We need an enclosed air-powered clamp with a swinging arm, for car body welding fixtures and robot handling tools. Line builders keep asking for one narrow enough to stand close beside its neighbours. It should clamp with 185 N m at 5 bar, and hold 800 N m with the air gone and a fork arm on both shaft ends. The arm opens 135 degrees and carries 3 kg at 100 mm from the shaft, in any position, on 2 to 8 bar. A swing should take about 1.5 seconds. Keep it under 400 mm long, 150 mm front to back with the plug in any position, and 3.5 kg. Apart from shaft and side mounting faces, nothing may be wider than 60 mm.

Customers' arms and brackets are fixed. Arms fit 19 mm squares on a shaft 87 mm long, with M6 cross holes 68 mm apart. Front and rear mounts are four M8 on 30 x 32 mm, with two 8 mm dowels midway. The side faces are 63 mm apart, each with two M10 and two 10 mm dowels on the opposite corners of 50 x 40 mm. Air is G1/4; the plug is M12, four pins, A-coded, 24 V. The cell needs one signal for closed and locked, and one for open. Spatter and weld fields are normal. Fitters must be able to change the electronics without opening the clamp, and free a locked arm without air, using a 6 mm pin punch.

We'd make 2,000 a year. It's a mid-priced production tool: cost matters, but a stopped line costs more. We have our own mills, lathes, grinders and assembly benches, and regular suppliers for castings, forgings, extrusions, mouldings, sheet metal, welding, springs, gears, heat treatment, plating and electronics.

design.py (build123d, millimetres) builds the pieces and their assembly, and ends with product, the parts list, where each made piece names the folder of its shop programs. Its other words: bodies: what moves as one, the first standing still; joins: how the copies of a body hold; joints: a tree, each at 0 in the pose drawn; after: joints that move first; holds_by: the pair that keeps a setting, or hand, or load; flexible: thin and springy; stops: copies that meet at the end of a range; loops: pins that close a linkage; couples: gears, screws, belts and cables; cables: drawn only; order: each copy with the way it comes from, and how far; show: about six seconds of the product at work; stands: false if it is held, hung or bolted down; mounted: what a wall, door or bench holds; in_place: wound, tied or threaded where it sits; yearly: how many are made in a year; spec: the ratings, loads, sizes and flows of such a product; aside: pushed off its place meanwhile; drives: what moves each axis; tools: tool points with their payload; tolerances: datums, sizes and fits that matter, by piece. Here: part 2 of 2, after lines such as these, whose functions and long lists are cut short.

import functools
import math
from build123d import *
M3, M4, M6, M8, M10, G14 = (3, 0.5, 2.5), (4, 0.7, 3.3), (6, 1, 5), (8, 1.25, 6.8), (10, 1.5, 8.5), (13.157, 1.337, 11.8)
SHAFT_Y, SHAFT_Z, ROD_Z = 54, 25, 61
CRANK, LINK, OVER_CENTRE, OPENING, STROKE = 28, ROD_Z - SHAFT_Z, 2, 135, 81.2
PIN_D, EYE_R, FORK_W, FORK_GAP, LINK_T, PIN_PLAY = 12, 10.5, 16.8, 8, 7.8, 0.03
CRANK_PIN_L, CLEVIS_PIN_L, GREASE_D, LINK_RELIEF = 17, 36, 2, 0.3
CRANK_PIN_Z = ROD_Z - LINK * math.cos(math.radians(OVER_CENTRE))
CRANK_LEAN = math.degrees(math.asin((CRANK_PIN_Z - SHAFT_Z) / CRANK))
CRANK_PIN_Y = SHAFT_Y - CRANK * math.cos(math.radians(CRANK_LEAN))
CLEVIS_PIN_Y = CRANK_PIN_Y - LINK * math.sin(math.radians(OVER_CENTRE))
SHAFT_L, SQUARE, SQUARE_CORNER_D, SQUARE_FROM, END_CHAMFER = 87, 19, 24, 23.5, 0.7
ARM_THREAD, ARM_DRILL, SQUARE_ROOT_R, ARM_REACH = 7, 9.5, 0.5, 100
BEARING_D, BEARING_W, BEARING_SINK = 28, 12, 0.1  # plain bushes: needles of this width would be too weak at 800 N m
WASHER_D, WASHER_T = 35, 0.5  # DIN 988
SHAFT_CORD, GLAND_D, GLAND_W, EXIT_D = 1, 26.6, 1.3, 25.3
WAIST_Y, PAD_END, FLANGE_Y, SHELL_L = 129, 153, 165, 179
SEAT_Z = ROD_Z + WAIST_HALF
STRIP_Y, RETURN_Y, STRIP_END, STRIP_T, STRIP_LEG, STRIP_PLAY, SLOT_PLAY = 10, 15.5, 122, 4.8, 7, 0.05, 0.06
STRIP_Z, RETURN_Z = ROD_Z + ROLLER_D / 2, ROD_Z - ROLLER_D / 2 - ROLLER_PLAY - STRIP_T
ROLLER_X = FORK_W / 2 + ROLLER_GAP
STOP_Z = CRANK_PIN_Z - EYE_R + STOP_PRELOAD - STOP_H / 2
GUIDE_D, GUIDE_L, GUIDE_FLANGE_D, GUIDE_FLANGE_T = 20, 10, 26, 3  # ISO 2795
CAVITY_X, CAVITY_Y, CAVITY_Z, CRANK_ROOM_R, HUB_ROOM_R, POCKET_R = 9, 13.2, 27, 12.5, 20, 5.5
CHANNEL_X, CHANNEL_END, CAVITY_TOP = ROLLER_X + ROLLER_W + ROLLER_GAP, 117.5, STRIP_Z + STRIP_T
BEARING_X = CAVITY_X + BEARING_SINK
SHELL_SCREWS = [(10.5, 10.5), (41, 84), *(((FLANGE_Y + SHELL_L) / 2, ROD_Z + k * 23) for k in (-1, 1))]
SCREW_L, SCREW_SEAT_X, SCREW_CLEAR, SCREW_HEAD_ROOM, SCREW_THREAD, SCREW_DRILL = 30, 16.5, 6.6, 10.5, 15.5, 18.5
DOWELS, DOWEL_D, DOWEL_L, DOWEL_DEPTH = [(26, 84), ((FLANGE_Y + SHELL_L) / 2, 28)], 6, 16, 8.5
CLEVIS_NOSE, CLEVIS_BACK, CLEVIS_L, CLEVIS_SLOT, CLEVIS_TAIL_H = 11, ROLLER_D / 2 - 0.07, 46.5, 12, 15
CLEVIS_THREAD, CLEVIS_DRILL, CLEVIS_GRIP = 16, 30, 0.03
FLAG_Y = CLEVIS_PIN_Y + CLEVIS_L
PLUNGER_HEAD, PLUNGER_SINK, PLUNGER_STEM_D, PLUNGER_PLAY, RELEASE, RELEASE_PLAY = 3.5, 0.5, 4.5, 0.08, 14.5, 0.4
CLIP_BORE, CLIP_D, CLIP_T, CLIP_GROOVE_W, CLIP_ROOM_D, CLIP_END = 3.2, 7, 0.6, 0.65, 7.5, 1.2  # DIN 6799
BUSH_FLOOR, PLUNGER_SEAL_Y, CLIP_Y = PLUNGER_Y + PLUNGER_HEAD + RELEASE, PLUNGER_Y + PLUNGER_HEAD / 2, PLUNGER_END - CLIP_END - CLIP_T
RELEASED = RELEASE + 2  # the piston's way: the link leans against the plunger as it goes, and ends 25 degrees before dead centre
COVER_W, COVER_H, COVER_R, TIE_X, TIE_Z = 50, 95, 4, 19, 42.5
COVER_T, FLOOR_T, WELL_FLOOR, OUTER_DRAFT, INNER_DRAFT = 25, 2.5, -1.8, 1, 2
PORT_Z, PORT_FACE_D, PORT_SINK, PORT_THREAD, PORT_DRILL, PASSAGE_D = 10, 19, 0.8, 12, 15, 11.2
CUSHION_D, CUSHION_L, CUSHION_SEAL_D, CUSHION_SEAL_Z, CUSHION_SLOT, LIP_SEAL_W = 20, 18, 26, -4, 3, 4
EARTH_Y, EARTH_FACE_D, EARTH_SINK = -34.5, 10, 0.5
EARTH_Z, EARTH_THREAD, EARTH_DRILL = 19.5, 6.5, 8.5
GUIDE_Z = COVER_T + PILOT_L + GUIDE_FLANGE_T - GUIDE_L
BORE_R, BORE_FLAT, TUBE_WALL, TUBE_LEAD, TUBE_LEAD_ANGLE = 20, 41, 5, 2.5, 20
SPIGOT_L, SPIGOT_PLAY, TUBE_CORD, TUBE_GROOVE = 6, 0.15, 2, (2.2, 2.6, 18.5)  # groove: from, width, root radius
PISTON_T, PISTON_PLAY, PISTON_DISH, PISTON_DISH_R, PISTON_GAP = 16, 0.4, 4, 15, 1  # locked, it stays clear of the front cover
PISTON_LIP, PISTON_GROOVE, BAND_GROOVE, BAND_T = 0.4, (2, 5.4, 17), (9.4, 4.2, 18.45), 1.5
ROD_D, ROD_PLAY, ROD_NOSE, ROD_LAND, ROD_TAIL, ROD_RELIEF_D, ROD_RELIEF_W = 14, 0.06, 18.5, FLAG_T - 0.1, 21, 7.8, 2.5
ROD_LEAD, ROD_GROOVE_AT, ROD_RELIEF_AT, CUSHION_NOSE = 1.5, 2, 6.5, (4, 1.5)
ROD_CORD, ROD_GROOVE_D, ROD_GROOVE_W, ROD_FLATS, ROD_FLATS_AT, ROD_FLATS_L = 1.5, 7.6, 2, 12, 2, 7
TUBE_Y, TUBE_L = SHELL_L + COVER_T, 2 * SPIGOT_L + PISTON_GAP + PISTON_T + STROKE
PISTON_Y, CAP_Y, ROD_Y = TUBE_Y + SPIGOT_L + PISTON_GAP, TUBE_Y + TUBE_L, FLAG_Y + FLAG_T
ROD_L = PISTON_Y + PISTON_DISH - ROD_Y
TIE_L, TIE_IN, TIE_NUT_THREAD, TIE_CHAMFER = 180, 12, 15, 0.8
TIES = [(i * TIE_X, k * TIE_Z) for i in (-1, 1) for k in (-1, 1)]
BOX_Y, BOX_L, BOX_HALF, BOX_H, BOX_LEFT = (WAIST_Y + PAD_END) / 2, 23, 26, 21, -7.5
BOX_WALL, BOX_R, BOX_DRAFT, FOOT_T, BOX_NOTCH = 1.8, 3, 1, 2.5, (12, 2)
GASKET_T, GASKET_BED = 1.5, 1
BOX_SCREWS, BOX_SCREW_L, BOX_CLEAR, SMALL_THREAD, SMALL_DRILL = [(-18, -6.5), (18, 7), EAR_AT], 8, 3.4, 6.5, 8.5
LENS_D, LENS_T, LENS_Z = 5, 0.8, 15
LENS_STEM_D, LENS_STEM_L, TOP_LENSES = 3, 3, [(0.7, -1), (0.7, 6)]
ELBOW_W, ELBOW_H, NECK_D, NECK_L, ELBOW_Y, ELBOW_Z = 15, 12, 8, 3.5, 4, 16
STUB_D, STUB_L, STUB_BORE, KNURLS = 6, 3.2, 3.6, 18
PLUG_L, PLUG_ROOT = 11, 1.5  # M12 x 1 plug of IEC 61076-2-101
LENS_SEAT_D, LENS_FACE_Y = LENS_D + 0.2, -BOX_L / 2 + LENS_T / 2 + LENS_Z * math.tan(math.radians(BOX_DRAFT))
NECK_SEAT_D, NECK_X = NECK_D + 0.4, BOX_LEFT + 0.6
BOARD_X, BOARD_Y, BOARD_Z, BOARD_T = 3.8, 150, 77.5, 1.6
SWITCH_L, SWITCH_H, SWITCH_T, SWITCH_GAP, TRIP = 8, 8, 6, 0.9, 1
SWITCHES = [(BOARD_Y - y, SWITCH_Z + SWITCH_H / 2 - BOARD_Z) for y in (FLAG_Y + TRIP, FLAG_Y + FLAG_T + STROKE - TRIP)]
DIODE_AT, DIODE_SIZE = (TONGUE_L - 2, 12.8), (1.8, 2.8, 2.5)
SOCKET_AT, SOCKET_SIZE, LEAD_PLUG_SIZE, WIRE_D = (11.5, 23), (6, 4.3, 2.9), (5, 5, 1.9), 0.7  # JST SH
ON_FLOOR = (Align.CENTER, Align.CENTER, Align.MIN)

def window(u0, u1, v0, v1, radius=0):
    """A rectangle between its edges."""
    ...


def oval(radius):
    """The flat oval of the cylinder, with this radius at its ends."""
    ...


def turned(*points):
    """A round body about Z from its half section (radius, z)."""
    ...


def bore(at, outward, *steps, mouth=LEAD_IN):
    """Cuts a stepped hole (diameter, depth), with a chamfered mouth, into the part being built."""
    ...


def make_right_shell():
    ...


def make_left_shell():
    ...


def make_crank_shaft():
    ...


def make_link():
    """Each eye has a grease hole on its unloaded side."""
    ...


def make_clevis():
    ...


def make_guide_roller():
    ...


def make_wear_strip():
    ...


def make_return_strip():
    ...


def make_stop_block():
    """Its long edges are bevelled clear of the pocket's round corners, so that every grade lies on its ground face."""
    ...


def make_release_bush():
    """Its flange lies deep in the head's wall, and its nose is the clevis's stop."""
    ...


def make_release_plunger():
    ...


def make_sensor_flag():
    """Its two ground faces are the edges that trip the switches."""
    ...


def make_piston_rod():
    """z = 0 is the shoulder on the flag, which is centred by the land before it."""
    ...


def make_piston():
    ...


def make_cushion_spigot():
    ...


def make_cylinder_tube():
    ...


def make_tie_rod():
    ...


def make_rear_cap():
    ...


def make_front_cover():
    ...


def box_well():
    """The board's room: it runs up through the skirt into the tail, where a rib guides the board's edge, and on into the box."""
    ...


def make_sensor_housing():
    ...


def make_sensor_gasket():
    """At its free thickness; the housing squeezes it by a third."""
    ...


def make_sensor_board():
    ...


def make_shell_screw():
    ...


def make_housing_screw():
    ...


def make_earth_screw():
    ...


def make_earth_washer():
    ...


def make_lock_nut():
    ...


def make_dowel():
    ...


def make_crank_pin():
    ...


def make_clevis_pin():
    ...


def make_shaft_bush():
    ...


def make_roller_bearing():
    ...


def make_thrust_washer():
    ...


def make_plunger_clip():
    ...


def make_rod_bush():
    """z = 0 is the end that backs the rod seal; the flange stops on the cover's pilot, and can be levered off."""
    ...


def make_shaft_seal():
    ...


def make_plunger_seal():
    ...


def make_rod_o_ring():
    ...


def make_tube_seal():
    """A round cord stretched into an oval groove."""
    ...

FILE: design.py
def make_piston_seal():
    """A foot in the groove, and a thin lip towards each side, drawn free beyond the bore."""
    root, half = PISTON_GROOVE[2], PISTON_GROOVE[1] / 2 - 0.2
    side = [(root, half), (root + 1, half), (root + 1.4, 1), (BORE_R - 1, 1.1), (BORE_R - 0.3, half), (BORE_R + PISTON_LIP, half - 0.4)]
    with BuildPart() as part:
        with BuildSketch(Plane.XZ):
            Polygon(*[(r, -z) for r, z in side], (BORE_R - 0.3, 0), *side[::-1], align=None)
        sweep(path=oval(root).wire())
    return part.part


def make_guide_band():
    with BuildPart() as part:
        with BuildSketch():
            add(oval(BAND_GROOVE[2] + BAND_T))
            add(oval(BAND_GROOVE[2]), mode=Mode.SUBTRACT)
            add(window(0, BORE_R + 1, -0.5, 0.5), mode=Mode.SUBTRACT)
        extrude(amount=BAND_GROOVE[1] - 0.2)
    return part.part


def lip_seal(inner, outer):
    """A U-cup with its heel on z = 0; the lips are drawn free, 0.3 beyond their seats."""
    a, b, w = inner / 2, outer / 2, LIP_SEAL_W
    return turned((a + 0.1, 0), (b - 0.1, 0), (b + 0.3, w - 0.6), (b - 0.5, w), ((a + b) / 2 + 0.3, 0.45 * w),
                  ((a + b) / 2 - 0.3, 0.45 * w), (a + 0.5, w), (a - 0.3, w - 0.6))


def make_rod_seal():
    return lip_seal(ROD_D, GUIDE_D)


def make_cushion_seal():
    return lip_seal(CUSHION_D, CUSHION_SEAL_D)


def make_proximity_switch():
    with BuildPart() as part:
        Box(SWITCH_L, SWITCH_H, SWITCH_T, align=ON_FLOOR)
        fillet(part.edges().filter_by(Axis.Z), 0.5)
    return part.part


def make_lead_socket():
    with BuildPart() as part:
        Box(*SOCKET_SIZE, align=ON_FLOOR)
        with Locations((0, LEAD_PLUG_SIZE[1] / 2 - 1, SOCKET_SIZE[2] / 2)):
            Box(*LEAD_PLUG_SIZE, mode=Mode.SUBTRACT)
    return part.part


def make_lead_plug():
    with BuildPart() as part:
        with Locations((0, LEAD_PLUG_SIZE[1] / 2 - 1, SOCKET_SIZE[2] / 2)):
            Box(LEAD_PLUG_SIZE[0] + 0.06, *LEAD_PLUG_SIZE[1:])
    return part.part


def make_lens():
    return turned((0, -LENS_STEM_L), (LENS_STEM_D / 2 - 0.3, -LENS_STEM_L), (LENS_STEM_D / 2 - 0.05, 0.3 - LENS_STEM_L), (LENS_STEM_D / 2 - 0.05, 0),
                  (LENS_D / 2, 0), (LENS_D / 2, LENS_T / 2), (LENS_D / 2 - 0.6, LENS_T), (0, LENS_T))


def make_connector_base():
    """z = 0 is its seat on the housing; the elbow swivels on its far end."""
    neck, stub = NECK_L + NECK_X - BOX_LEFT, STUB_D / 2 + 0.04  # the knurl bites 0.04 deep
    with BuildPart() as part:
        add(turned((STUB_BORE / 2, -STUB_L), (stub - 0.3, -STUB_L), (stub, 0.3 - STUB_L), (stub, 0), (NECK_D / 2, 0), (NECK_D / 2, neck),
                   (STUB_D / 2, neck), (STUB_D / 2, neck + 4), (NECK_D / 2, neck + 4), (NECK_D / 2, neck + 5), (STUB_BORE / 2, neck + 5)))
        with BuildSketch(Plane.XY.offset(-STUB_L)):
            with PolarLocations(stub, KNURLS):
                RegularPolygon(0.25, 4)
        extrude(amount=STUB_L - 1, mode=Mode.SUBTRACT)
    return part.part


def make_connector_elbow():
    with BuildPart() as part:
        Box(ELBOW_W, ELBOW_H, ELBOW_H)
        fillet([e for e in part.edges().filter_by(Axis.X) if e.center().Y < 0], 3)
        bore((ELBOW_W / 2, 0, 0), (1, 0, 0), (STUB_D + 0.06, 3.97), (NECK_D + 0.1, 5.05), mouth=0)
        bore((0, ELBOW_H / 2, 0), (0, 1, 0), (NECK_D - 0.06, PLUG_ROOT), mouth=0)
    return part.part


def make_connector_plug():
    with BuildPart() as part:
        add(turned((0, -PLUG_ROOT), (NECK_D / 2, -PLUG_ROOT), (NECK_D / 2, 0), (5.3, 0), (5.3, 1.5), (6, 1.5), (6, PLUG_L - 0.6), (5.4, PLUG_L), (4.2, PLUG_L), (4.2, 2), (0, 2)))
        with BuildSketch(Plane.XY.offset(2)):
            with PolarLocations(2.5, 4, start_angle=45):
                Circle(0.5)
        extrude(amount=6)
        with Locations((0, 4, 2)):
            Box(1.4, 1.2, PLUG_L - 3, align=ON_FLOOR)
    return part.part


def make_potting():
    """Resin that fills the well, flush with the faces of the switches. It flows round the lead and the board's smallest parts too"""
    board = BOX.inverse() * BOARD
    with BuildPart() as part:
        add(box_well())
        add([board * make_sensor_board(), *[board * Pos(u, v, BOARD_T) * make_proximity_switch() for u, v in SWITCHES],
             *[board * Pos(*SOCKET_AT, BOARD_T) * piece for piece in (make_lead_socket(), make_lead_plug())], *[place * make_lens() for place in LENSES]], mode=Mode.SUBTRACT)
        with Locations(board * Pos(*DIODE_AT, BOARD_T)):
            Box(*DIODE_SIZE, align=ON_FLOOR, mode=Mode.SUBTRACT)
        bore((NECK_X, ELBOW_Y, ELBOW_Z), (-1, 0, 0), (STUB_D + 0.1, STUB_L), mouth=0)
    return part.part


def along_x(x, y, z, way=1):
    """Places a piece with its own z along way * x, and its own x along y."""
    return Plane((x, y, z), x_dir=(0, 1, 0), z_dir=(way, 0, 0)).location


def along_y(x, y, z, way=1):
    """Places a piece with its own z along way * y, and its own y upward."""
    return Plane((x, y, z), x_dir=(-way, 0, 0), z_dir=(0, way, 0)).location


BOX = Pos(0, BOX_Y, SEAT_Z)
BOARD = Plane((BOARD_X, BOARD_Y, BOARD_Z), x_dir=(0, -1, 0), z_dir=(-1, 0, 0)).location
LENSES = [along_y(0, LENS_FACE_Y, LENS_Z, -1), *[Pos(x, y, BOX_H - LENS_T) for x, y in TOP_LENSES]]
ELBOW_AT = (BOX_LEFT - NECK_L - ELBOW_W / 2, BOX_Y + ELBOW_Y, SEAT_Z + ELBOW_Z)
TUBE_SEAL_AT = TUBE_GROOVE[0] + TUBE_GROOVE[1] / 2
SIDES = (1, -1)

if __name__ == "__main__":
    bearing, washer, shaft_seal, roller, roller_bearing = make_shaft_bush(), make_thrust_washer(), make_shaft_seal(), make_guide_roller(), make_roller_bearing()
    shell_screw, dowel, tie_rod, nut, tube_seal = make_shell_screw(), make_dowel(), make_tie_rod(), make_lock_nut(), make_tube_seal()
    return_strip, switch, housing_screw, lens = make_return_strip(), make_proximity_switch(), make_housing_screw(), make_lens()
    assembly = Compound(children=[
        Location() * make_right_shell(),  # Right shell-1
        Location() * make_left_shell(),  # Left shell-1
        *[along_x(-SCREW_SEAT_X, y, z, -1) * shell_screw for y, z in SHELL_SCREWS],  # Shell screw
        *[along_x(-DOWEL_L / 2, y, z) * dowel for y, z in DOWELS],  # Dowel
        *[along_x(k * BEARING_X, SHAFT_Y, SHAFT_Z, k) * bearing for k in SIDES],  # Shaft bush
        *[along_x(k * (CAVITY_X - WASHER_T), SHAFT_Y, SHAFT_Z, k) * washer for k in SIDES],  # Thrust washer
        *[along_x(k * (BEARING_X + BEARING_W + GLAND_W / 2), SHAFT_Y, SHAFT_Z) * shaft_seal for k in SIDES],  # Shaft seal
        Pos(0, STRIP_Y, STRIP_Z) * make_wear_strip(),  # Wear strip-1
        *[Pos(k * (CHANNEL_X - STRIP_PLAY - STRIP_LEG / 2), RETURN_Y, RETURN_Z) * return_strip for k in SIDES],  # Return strip
        along_x(0, CRANK_PIN_Y, STOP_Z) * make_stop_block(),  # Stop block-1
        Pos(0, SHAFT_Y, SHAFT_Z) * Rot(-CRANK_LEAN, 0, 0) * make_crank_shaft(),  # Crank shaft-1
        along_x(-CRANK_PIN_L / 2, CRANK_PIN_Y, CRANK_PIN_Z) * make_crank_pin(),  # Crank pin-1
        along_x(-LINK_T / 2, CRANK_PIN_Y, CRANK_PIN_Z) * Rot(0, 0, 90 + OVER_CENTRE) * make_link(),  # Link-1
        Pos(0, CLEVIS_PIN_Y, ROD_Z) * make_clevis(),  # Clevis-1
        along_x(-CLEVIS_PIN_L / 2, CLEVIS_PIN_Y, ROD_Z) * make_clevis_pin(),  # Clevis pin-1
        *[along_x(k * ROLLER_X, CLEVIS_PIN_Y, ROD_Z, k) * roller for k in SIDES],  # Guide roller
        *[along_x(k * ROLLER_X, CLEVIS_PIN_Y, ROD_Z, k) * roller_bearing for k in SIDES],  # Roller bearing
        along_y(0, FLAG_Y, ROD_Z) * make_sensor_flag(),  # Sensor flag-1
        along_y(0, ROD_Y, ROD_Z) * make_piston_rod(),  # Piston rod-1
        along_y(0, ROD_Y + ROD_L + ROD_GROOVE_AT + ROD_GROOVE_W / 2, ROD_Z) * make_rod_o_ring(),  # Rod O-ring-1
        along_y(0, 0, ROD_Z) * make_release_bush(),  # Release bush-1
        along_y(0, 0, ROD_Z) * make_release_plunger(),  # Release plunger-1
        along_y(0, PLUNGER_SEAL_Y, ROD_Z) * make_plunger_seal(),  # Plunger seal-1
        along_y(0, CLIP_Y, ROD_Z) * make_plunger_clip(),  # Plunger clip-1
        along_y(0, TUBE_Y, ROD_Z, -1) * make_front_cover(),  # Front cover-1
        along_y(0, TUBE_Y - GUIDE_Z, ROD_Z) * make_rod_seal(),  # Rod seal-1
        along_y(0, TUBE_Y - GUIDE_Z, ROD_Z, -1) * make_rod_bush(),  # Rod bush-1
        *[along_y(0, y, ROD_Z) * tube_seal for y in (TUBE_Y + TUBE_SEAL_AT, CAP_Y - TUBE_SEAL_AT)],  # Tube seal
        along_y(0, PISTON_Y, ROD_Z) * make_piston(),  # Piston-1
        along_y(0, PISTON_Y + PISTON_GROOVE[0] + PISTON_GROOVE[1] / 2, ROD_Z) * make_piston_seal(),  # Piston seal-1
        along_y(0, PISTON_Y + BAND_GROOVE[0] + 0.1, ROD_Z) * make_guide_band(),  # Guide band-1
        along_y(0, PISTON_Y + PISTON_T - PISTON_DISH, ROD_Z) * make_cushion_spigot(),  # Cushion spigot-1
        along_y(0, TUBE_Y, ROD_Z) * make_cylinder_tube(),  # Cylinder tube-1
        along_y(0, CAP_Y, ROD_Z) * make_rear_cap(),  # Rear cap-1
        along_y(0, CAP_Y + CUSHION_SEAL_Z + LIP_SEAL_W, ROD_Z, -1) * make_cushion_seal(),  # Cushion seal-1
        *[along_y(x, SHELL_L - TIE_IN, ROD_Z + z) * tie_rod for x, z in TIES],  # Tie rod
        *[along_y(x, CAP_Y + COVER_T, ROD_Z + z) * nut for x, z in TIES],  # Lock nut
        along_x(COVER_W / 2 - EARTH_SINK, CAP_Y + EARTH_Z, ROD_Z + EARTH_Y) * make_earth_washer(),  # Earth washer-1
        along_x(COVER_W / 2 - EARTH_SINK + 0.8, CAP_Y + EARTH_Z, ROD_Z + EARTH_Y) * make_earth_screw(),  # Earth screw-1
        BOARD * make_sensor_board(),  # Sensor board-1
        *[BOARD * Pos(u, v, BOARD_T) * switch for u, v in SWITCHES],  # Proximity switch
        BOARD * Pos(*SOCKET_AT, BOARD_T) * make_lead_socket(),  # Lead socket-1
        BOARD * Pos(*SOCKET_AT, BOARD_T) * make_lead_plug(),  # Lead plug-1
        BOX * make_sensor_housing(),  # Sensor housing-1
        *[BOX * Pos(x, y, FOOT_T) * housing_screw for x, y in BOX_SCREWS],  # Housing screw
        *[BOX * place * lens for place in LENSES],  # Lens
        BOX * make_potting(),  # Potting-1
        BOX * Pos(0, 0, -GASKET_BED) * make_sensor_gasket(),  # Sensor gasket-1
        BOX * along_x(NECK_X, ELBOW_Y, ELBOW_Z, -1) * make_connector_base(),  # Connector base-1
        Pos(*ELBOW_AT) * make_connector_elbow(),  # Connector elbow-1
        Pos(*ELBOW_AT) * along_y(0, ELBOW_H / 2, 0) * make_connector_plug(),  # Connector plug-1
    ])


def thread(size, male, start, end):
    return {"male": male, "d": size[0], "pitch": size[1], "from": list(start), "to": list(end)}


def tie_threads(side):
    return [thread(M6, False, (side * TIE_X, SHELL_L, ROD_Z + k * TIE_Z), (side * TIE_X, FLANGE_Y, ROD_Z + k * TIE_Z)) for k in (-1, 1)]


def copies(name, count):
    return [f"{name}-{k + 1}" for k in range(count)]


def put(*names, way, travel):
    return {"put": list(names), "from": way, "travel": travel}


def lead(k):
    """Wire k of the connector's lead. Its loop lets the plug be fitted while the board is out of the housing."""
    x, y, z = BOARD_X - BOARD_T - SOCKET_SIZE[2] / 2, BOARD_Y - SOCKET_AT[0] + k - 1.5, BOARD_Z + SOCKET_AT[1] + LEAD_PLUG_SIZE[1] - 1
    lane, dy, dz = BOARD_X - BOARD_T - 1.1 - 0.8 * k, 0.8 * (k // 2) - 0.4, 0.8 * (k % 2) - 0.4
    down, up = BOARD_Y - 5.6, BOARD_Y - 0.6
    return {"d": WIRE_D, "finish": ("brown", "white", "blue", "black")[k] + " plastic",
            "through": [["frame", [x, y, z], UP],
                        ["frame", [lane, (y + down) / 2, z + 5], TAIL],
                        ["frame", [lane, down, z + 1], DOWN],
                        ["frame", [lane, down, z - 5], DOWN],
                        ["frame", [lane, (down + up) / 2, z - 7.5], TAIL],
                        ["frame", [lane, up, z - 5], UP],
                        ["frame", [lane, up, z], UP],
                        ["frame", [lane, ELBOW_AT[1] + dy, ELBOW_AT[2] + dz - 3], UP],
                        ["frame", [NECK_X + STUB_L, ELBOW_AT[1] + dy, ELBOW_AT[2] + dz], LEFT]]}


LEFT, RIGHT, HEAD, TAIL, UP, DOWN = [-1, 0, 0], [1, 0, 0], [0, -1, 0], [0, 1, 0], [0, 0, 1], [0, 0, -1]
PISTON_AREA = math.pi * BORE_R ** 2 + 2 * BORE_R * BORE_FLAT
CONNECTOR = "M12 swivel connector, 4 pins, 30 V 2 A, with knurled base and lead"
PORT_MOUTH_Z = ROD_Z + COVER_H / 2 - 3

product = {
    "name": "Enclosed pneumatic toggle clamp",
    "yearly": 2000,
    "pieces": {
        "Right shell": {"folder": "right_shell", "material": "aluminium 6061-T6", "finish": "aluminium", "threads": tie_threads(1)},
        "Left shell": {"folder": "left_shell", "material": "aluminium 6061-T6", "finish": "aluminium", "threads": tie_threads(-1)},
        "Crank shaft": {"folder": "crank_shaft", "material": "case-hardening steel 16MnCr5", "finish": "steel"},
        "Link": {"folder": "link", "material": "case-hardening steel 16MnCr5", "finish": "blackened steel"},
        "Clevis": {"folder": "clevis", "material": "alloy steel 42CrMo4", "finish": "blackened steel",
                   "threads": [thread(M10, False, (0, CLEVIS_L, 0), (0, CLEVIS_L - CLEVIS_THREAD, 0))]},
        "Guide roller": {"folder": "guide_roller", "material": "bearing steel 100Cr6", "finish": "steel"},
        "Wear strip": {"folder": "wear_strip", "material": "tool steel O1", "finish": "steel"},
        "Return strip": {"folder": "return_strip", "material": "tool steel O1", "finish": "steel"},
        "Stop block": {"folder": "stop_block", "material": "tool steel O1", "finish": "steel"},
        "Release bush": {"folder": "release_bush", "material": "stainless steel 303", "finish": "stainless steel"},
        "Release plunger": {"folder": "release_plunger", "material": "alloy steel 42CrMo4", "finish": "blackened steel"},
        "Sensor flag": {"folder": "sensor_flag", "material": "steel C45", "finish": "zinc steel"},
        "Piston rod": {"folder": "piston_rod", "material": "steel C45", "finish": "chrome",
                       "threads": [thread(M10, True, (0, 0, -ROD_NOSE), (0, 0, -ROD_LAND - ROD_RELIEF_W)), thread(M10, True, (0, 0, ROD_L + ROD_TAIL), (0, 0, ROD_L + ROD_RELIEF_AT + ROD_RELIEF_W))]},
        "Piston": {"folder": "piston", "material": "aluminium 6061-T6", "finish": "aluminium"},
        "Cushion spigot": {"folder": "cushion_spigot", "material": "aluminium 7075-T6", "finish": "aluminium", "threads": [thread(M10, False, (0, 0, 0), (0, 0, CUSHION_L))]},
        "Front cover": {"folder": "front_cover", "material": "aluminium A380", "finish": "cast aluminium"},
        "Rear cap": {"folder": "rear_cap", "material": "aluminium A380", "finish": "cast aluminium"},
        "Cylinder tube": {"folder": "cylinder_tube", "material": "aluminium 6063-T6", "finish": "anodised aluminium"},
        "Tie rod": {"folder": "tie_rod", "material": "steel C45", "finish": "zinc steel",
                    "threads": [thread(M6, True, (0, 0, 0), (0, 0, TIE_IN)), thread(M6, True, (0, 0, TIE_L), (0, 0, TIE_L - TIE_NUT_THREAD))]},
        "Sensor housing": {"folder": "sensor_housing", "material": "PBT-GF30", "finish": "#3a3a3a plastic"},
        "Sensor board": {"folder": "sensor_board", "material": "FR4", "finish": "green plastic"},
        "Sensor gasket": {"folder": "sensor_gasket", "material": "foam", "finish": "black rubber"},  # closed-cell CR sponge
        "Potting": {"bought": "clear two-part polyurethane potting compound, Shore A 70", "material": "polyurethane rubber", "finish": "clear", "grams": 19},
        "Plunger clip": {"bought": f"DIN6799 {CLIP_BORE}"},
        "Shell screw": {"bought": f"ISO4762 M6x{SCREW_L}"},
        "Housing screw": {"bought": f"ISO4762 M3x{BOX_SCREW_L}"},
        "Earth screw": {"bought": "ISO7380 M4x6", "finish": "zinc steel"},
        "Earth washer": {"bought": "ISO7089 M4"},
        "Lock nut": {"bought": "ISO7040 M6"},
        "Dowel": {"bought": f"ISO2338 {DOWEL_D}x{DOWEL_L}"},
        "Crank pin": {"bought": "hardened and ground bearing roller 12 x 17, 60 HRC", "material": "bearing steel 100Cr6", "finish": "steel", "grams": 15},
        "Clevis pin": {"bought": "hardened and ground bearing roller 12 x 36, h6, flat ends, 60 HRC", "material": "bearing steel 100Cr6", "finish": "steel", "grams": 32},
        "Shaft bush": {"bought": "steel-backed plain bush with PTFE lining, 25 x 28 x 12, 70 kN static", "material": "steel", "finish": "steel", "grams": 11},
        "Roller bearing": {"bought": "full-complement drawn-cup needle bearing HN1210, 12 x 16 x 10, greased, 12 kN static", "material": "bearing steel 100Cr6", "finish": "steel", "grams": 5.5},
        "Thrust washer": {"bought": "hardened shim washer DIN 988 25 x 35 x 0.5", "material": "spring steel", "finish": "steel", "grams": 1.8},
        "Rod bush": {"bought": "oil-filled sintered bronze flanged bush 14 x 20 x 10, flange 26 x 3", "material": "sintered bronze", "finish": "bronze", "grams": 15},
        "Shaft seal": {"bought": "ORING 25x1", "material": "rubber NBR"},
        "Plunger seal": {"bought": "ORING 5x1", "material": "rubber NBR"},
        "Rod O-ring": {"bought": "ORING 7x1.5", "material": "rubber NBR"},
        "Tube seal": {"bought": "O-ring 62 x 2, NBR 70", "material": "rubber NBR", "finish": "black rubber", "grams": 0.8},
        "Piston seal": {"bought": "double-acting pneumatic piston lip seal for a 40 x 81 flat oval bore, NBR", "material": "rubber NBR", "finish": "black rubber", "grams": 2.7},
        "Rod seal": {"bought": "pneumatic rod lip seal 14 x 20 x 4, NBR", "material": "rubber NBR", "finish": "black rubber", "grams": 0.6},
        "Cushion seal": {"bought": "pneumatic cushion lip seal 20 x 26 x 4, NBR", "material": "rubber NBR", "finish": "black rubber", "grams": 0.8},
        "Guide band": {"bought": "PTFE guide tape 4 x 1.5", "material": "PTFE", "finish": "white plastic", "grams": 2.7, "flexible": True},
        "Proximity switch": {"bought": "weld-field-immune inductive proximity switch for boards, edge-sensing, 10 to 30 V, PNP normally open, 100 mA, 2 mm", "material": "PBT-GF30", "finish": "black plastic", "grams": 1.2},
        "Lead socket": {"bought": "JST SM04B-SRSS-TB keyed socket, 4 pins, 50 V 1 A", "material": "PA6", "finish": "white plastic", "grams": 0.1},
        "Lead plug": {"bought": "JST SHR-04V-S keyed plug, 4 pins, 50 V 1 A", "material": "PBT-GF30", "finish": "white plastic", "grams": 0.1},
        "Lens": {"bought": "light pipe for a 3 mm hole, with 5 mm head", "material": "PC", "finish": "#d8d4e0 plastic", "grams": 0.05},
        "Connector base": {"bought": CONNECTOR, "material": "brass C360", "finish": "nickel", "grams": 2.6},
        "Connector elbow": {"bought": CONNECTOR, "material": "PBT-GF30", "finish": "#3a3a3a plastic", "grams": 3},
        "Connector plug": {"bought": CONNECTOR, "material": "brass C360", "finish": "nickel", "grams": 5},
    },
    "bodies": {
        "frame": ["Right shell-1"],
        "piston": ["Piston-1", "Piston seal-1", "Guide band-1", "Cushion spigot-1", "Piston rod-1", "Rod O-ring-1", "Sensor flag-1", "Clevis-1", "Clevis pin-1"],
        "link": ["Link-1"],
        "shaft": ["Crank shaft-1", "Crank pin-1"],
        "right roller": ["Guide roller-1", "Roller bearing-1"],
        "left roller": ["Guide roller-2", "Roller bearing-2"],
        "plunger": ["Release plunger-1", "Plunger seal-1", "Plunger clip-1"],
        "elbow": ["Connector elbow-1", "Connector plug-1"],
    },
    "joins": [
        ["Shaft bush-1", "Right shell-1", "press"], ["Shaft bush-2", "Left shell-1", "press"],
        ["Roller bearing-1", "Guide roller-1", "press"], ["Roller bearing-2", "Guide roller-2", "press"],
        *[[name, "Right shell-1", "press"] for name in copies("Dowel", 2)],
        ["Return strip-1", "Right shell-1", "glue"], ["Return strip-2", "Left shell-1", "glue"],  # retaining compound keeps them in their slots
        ["Crank pin-1", "Crank shaft-1", "press"], ["Clevis pin-1", "Clevis-1", "press"], ["Rod bush-1", "Front cover-1", "press"],
        *[[name, "Sensor board-1", "solder"] for name in [*copies("Proximity switch", 2), "Lead socket-1"]],
        ["Lead plug-1", "Lead socket-1", "press"],  # a friction-lock plug that can be pulled
        ["Connector plug-1", "Connector elbow-1", "press"],  # moulded together by the connector's maker
        ["Connector base-1", "Sensor housing-1", "press"],  # knurled
        *[[name, "Sensor housing-1", "glue"] for name in ["Sensor board-1", "Potting-1", *copies("Lens", 3)]],
        ["Cushion spigot-1", "Piston rod-1", "glue"], ["Piston rod-1", "Clevis-1", "glue"],  # screwed at 10 N m with thread locker
    ],
    # Shell screws, housing screws and tie rods also go in with thread locker; the nuts have nylon inserts.
    "joints": [
        {"name": "piston", "type": "slide", "on": "frame", "moves": "piston", "at": [0, PISTON_Y, ROD_Z], "axis": TAIL, "range": [0, STROKE]},
        {"name": "link", "type": "hinge", "on": "piston", "moves": "link", "at": [0, CLEVIS_PIN_Y, ROD_Z], "axis": LEFT},
        {"name": "shaft", "type": "hinge", "on": "frame", "moves": "shaft", "at": [0, SHAFT_Y, SHAFT_Z], "axis": LEFT},
        *[{"name": name, "type": "hinge", "on": "piston", "moves": name, "at": [k * (CAVITY_X + CHANNEL_X) / 2, CLEVIS_PIN_Y, ROD_Z], "axis": RIGHT}
          for name, k in (("right roller", 1), ("left roller", -1))],
        # The plunger doesn't wait for the piston: it pushes it back over dead centre, and closing pushes it out again
        {"name": "release", "type": "slide", "on": "frame", "moves": "plunger", "at": [0, 0, ROD_Z], "axis": TAIL, "range": [-RELEASE_PLAY, RELEASE],
         "after": {"piston": RELEASED}, "holds_by": ["Plunger seal-1", "Release bush-1"]},
        {"name": "connector", "type": "hinge", "on": "frame", "moves": "elbow", "at": list(ELBOW_AT), "axis": RIGHT, "range": [0, 90],
         "holds_by": ["Connector elbow-1", "Connector base-1"]},
    ],
    "loops": [{"between": ["link", "shaft"], "at": [0, CRANK_PIN_Y, CRANK_PIN_Z], "axis": RIGHT}],
    "couples": [{"follows": "right roller", "drive": "piston", "between": ["Guide roller-1", "Wear strip-1"], "friction": True},
                {"follows": "left roller", "drive": "piston", "between": ["Guide roller-2", "Wear strip-1"], "friction": True}],
    "stops": [{"joint": "piston", "at": 0, "between": ["Clevis-1", "Release bush-1"]},
              {"joint": "shaft", "at": 0, "between": ["Crank shaft-1", "Stop block-1"]},
              {"joint": "piston", "at": STROKE, "between": ["Piston-1", "Rear cap-1"]},
              {"joint": "release", "at": -RELEASE_PLAY, "between": ["Plunger clip-1", "Release bush-1"]},
              {"joint": "release", "at": RELEASE, "between": ["Release plunger-1", "Release bush-1"]}],
    # Rated at 5 bar, peak at 8 bar. There is no brake: past dead centre the toggle holds without air.
    "drives": [{"joint": "piston", "by": ["Cylinder tube-1", "Piston-1"], "rated": round(0.5 * PISTON_AREA, -1), "peak": round(0.8 * PISTON_AREA, -1), "speed": 70}],
    # Closed, the arm stands out from the front face; it opens over the head, whose corner lies 77 from the shaft.
    "tools": [{"on": "Crank shaft-1", "at": [0, SHAFT_Y, SHAFT_Z - ARM_REACH], "payload_kg": 3}],
    # Air: 2 to 8 bar from the cell's 5/2 valve and dump valve; the G1/4 port of the rear cap closes, that of the front cover opens.
    # Supply: 24 V DC (10 to 30 V), 32 mA and two outputs of 100 mA, from the cell's controller at the M12 plug.
    # Brown, pin 1: plus, through fuse and diode to both switches and the green LED. Blue, pin 3: minus.
    # Black, pin 4: the closed switch and its red LED. White, pin 2: the open switch and its yellow LED.
    # The clamp has no motor, brake or stop button of its own; the cell's stop circuit dumps the air.
    "cables": [lead(k) for k in range(4)],
    "order": [
        # Pins, eyes, needles, tracks and seals are packed for life with lithium grease, and the cylinder's bore with pneumatic grease.
        # The shaft bushes go in dry. The lithium grease has no MoS2 or other solids, which would wear their PTFE lining.
        {"group": "linkage", "steps": [
            {"put": ["Crank shaft-1"]}, put("Link-1", way=UP, travel=45), put("Crank pin-1", way=RIGHT, travel=40),
            put("Clevis-1", way=UP, travel=30), put("Clevis pin-1", way=RIGHT, travel=40)]},
        *[{"group": f"roller {k}", "steps": [{"put": [f"Guide roller-{k}"]}, put(f"Roller bearing-{k}", way=LEFT, travel=15)]} for k in (1, 2)],
        {"group": "plunger", "steps": [{"put": ["Release plunger-1"]}, put("Plunger seal-1", way=HEAD, travel=12)]},
        {"group": "release", "steps": [
            {"put": ["Release bush-1"]}, put("@plunger", way=HEAD, travel=30),
            {**put("Plunger clip-1", way=RIGHT, travel=15), "aside": {"Release bush-1": [0, -RELEASE / 2, 0]}}]},
        {"group": "board", "steps": [
            {"put": ["Sensor board-1"]}, put(*copies("Proximity switch", 2), "Lead socket-1", way=LEFT, travel=15),
            {"put": ["Lead plug-1"], "path": [[0, 0, 3.6], [-12, 0, 0]]}]},
        {"group": "lid", "steps": [
            {"put": ["Left shell-1"]}, put("Shaft seal-2", way=RIGHT, travel=30), put("Shaft bush-2", "Return strip-2", way=RIGHT, travel=30)]},
        {"group": "cover", "steps": [
            {"put": ["Front cover-1"]}, put("Rod seal-1", way=HEAD, travel=25), put("Rod bush-1", way=HEAD, travel=20), put("Tube seal-1", way=TAIL, travel=15)]},
        {"group": "piston", "steps": [
            {"put": ["Piston-1"]}, put("Piston seal-1", way=HEAD, travel=15), {"put": ["Guide band-1"], "in_place": "wound"}]},
        {"group": "cap", "steps": [
            {"put": ["Rear cap-1"]}, put("Cushion seal-1", way=HEAD, travel=15), put("Tube seal-2", way=HEAD, travel=15),
            put("Earth washer-1", way=RIGHT, travel=10), put("Earth screw-1", way=RIGHT, travel=15)]},
        {"group": "cartridge", "steps": [
            {"put": ["Sensor housing-1"]}, put("Lens-1", way=HEAD, travel=10), put("Lens-2", "Lens-3", way=UP, travel=10),
            put("Connector base-1", "Connector elbow-1", "Connector plug-1", way=LEFT, travel=25), put("@board", way=DOWN, travel=45),
            {"put": ["Potting-1"], "in_place": "poured"}, put("Sensor gasket-1", way=DOWN, travel=30)]},
        # The right shell lies seam up, so that all that is loose rests in it. One hand holds the shaft and the other the clevis.
        {"put": ["Right shell-1"]},
        put("Shaft seal-1", way=LEFT, travel=30), put("Shaft bush-1", way=LEFT, travel=30),
        put("Wear strip-1", "Return strip-1", "Stop block-1", *copies("Dowel", 2), way=LEFT, travel=45),
        put("Thrust washer-1", way=LEFT, travel=30), put("@roller 1", way=LEFT, travel=45), put("@release", way=LEFT, travel=25),
        {**put("@linkage", way=LEFT, travel=60), "aside": {name: [0, -RELEASE_PLAY, 0] for name in ("Release plunger-1", "Plunger seal-1", "Plunger clip-1")}},
        put("Thrust washer-2", way=LEFT, travel=45), put("@roller 2", way=LEFT, travel=20),
        {"put": ["Sensor flag-1"], "path": [[0, STRIP_END + 10 - FLAG_Y, 0], [-40, 0, 0]]},

        put("Piston rod-1", way=TAIL, travel=130), put("Rod O-ring-1", way=TAIL, travel=30),
        put("@lid", way=LEFT, travel=55), put(*copies("Shell screw", 4), way=LEFT, travel=45),
        put("@cover", way=TAIL, travel=75), put("@piston", way=TAIL, travel=35), put("Cylinder tube-1", way=TAIL, travel=50),
        # The tie rods clock the front cover, and with it the tube and the oval piston, before the spigot locks the piston on its rod.
        put(*copies("Tie rod", 4), way=TAIL, travel=150), put("Cushion spigot-1", way=TAIL, travel=100),
        put("@cap", way=TAIL, travel=50), put(*copies("Lock nut", 4), way=TAIL, travel=15),
        # The cartridge is slid in its slots until the closed signal comes just past dead centre, and screwed down there.
        put("@cartridge", way=UP, travel=45), put(*copies("Housing screw", 3), way=UP, travel=30),
    ],
    "show": [
        {"move": {"piston": STROKE}, "seconds": 1.3},
        {"move": {"piston": 0}, "seconds": 1.3},
        {"light": True, "seconds": 0.5},
        {"move": {"piston": RELEASED, "release": RELEASE}, "seconds": 0.5},
        {"move": {"piston": STROKE}, "seconds": 1},
        {"move": {"piston": RELEASED}, "seconds": 1},
        {"move": {"piston": 0, "release": 0}, "seconds": 0.4},
    ],
    # The clevis's back is finished in the set-up that reams its eyes: its height over the pin sets the load at which it relieves the rollers.
    "tolerances": {"Clevis": {"general": "ISO 2768-mK", "datums": [[FORK_W / 2, CLEVIS_L / 2, 0], [(FORK_W + FORK_GAP) / 4, 0, 0]],
                              "features": [{"at": [(FORK_W + FORK_GAP) / 4, 0, CLEVIS_BACK], "place": 0.02}]}},
    "stands": False,
    "mounted": ["Right shell-1", "Left shell-1"],
    "spec": {
        "size": [SHAFT_L, None, SEAT_Z + ELBOW_Z + ELBOW_H / 2],
        "grams": 2750,
        "volts": 24,
        "watts": 0.8,
        "mates": [["Rear cap-1", "G1/4"], ["Front cover-1", "G1/4"], ["Right shell-1", "M8"], ["Left shell-1", "M8"], ["Crank shaft-1", "M6"]],
        # Through the whole swing the shaft lifts its tooling, 3.3 kg at 100 mm. The clamping moment of 185 N m at 5 bar is passed
        # 8 degrees of link angle before dead centre, with friction. Locked, the toggle holds 800 N m from a fork arm on both squares.
        # The shaft's bushes have a static safety of 20 at the clamping moment and 4.7 at that limit. The stroke fixes the opening angle.
        "work": [{"drive": "piston", "by": "fluid", "out": "shaft", "travel": OPENING, "newtons": 3230, "rated": round(0.5 * PISTON_AREA, -1)}],
        "loads": [{"joint": "shaft", "newton_metres": 185}, {"joint": "shaft", "newton_metres": 800}, {"in": "Cylinder tube-1", "bar": 8}],
        "flows": [{"of": "air", "bar": 8, "in": [0, CAP_Y + PORT_Z, PORT_MOUTH_Z], "out": [0, CAP_Y - SPIGOT_L - 5, ROD_Z], "bore": 6},
                  {"of": "air", "bar": 8, "in": [0, TUBE_Y - PORT_Z, PORT_MOUTH_Z], "out": [0, PISTON_Y + PISTON_DISH / 2, ROD_Z + BORE_R], "bore": 2}],
    },
}
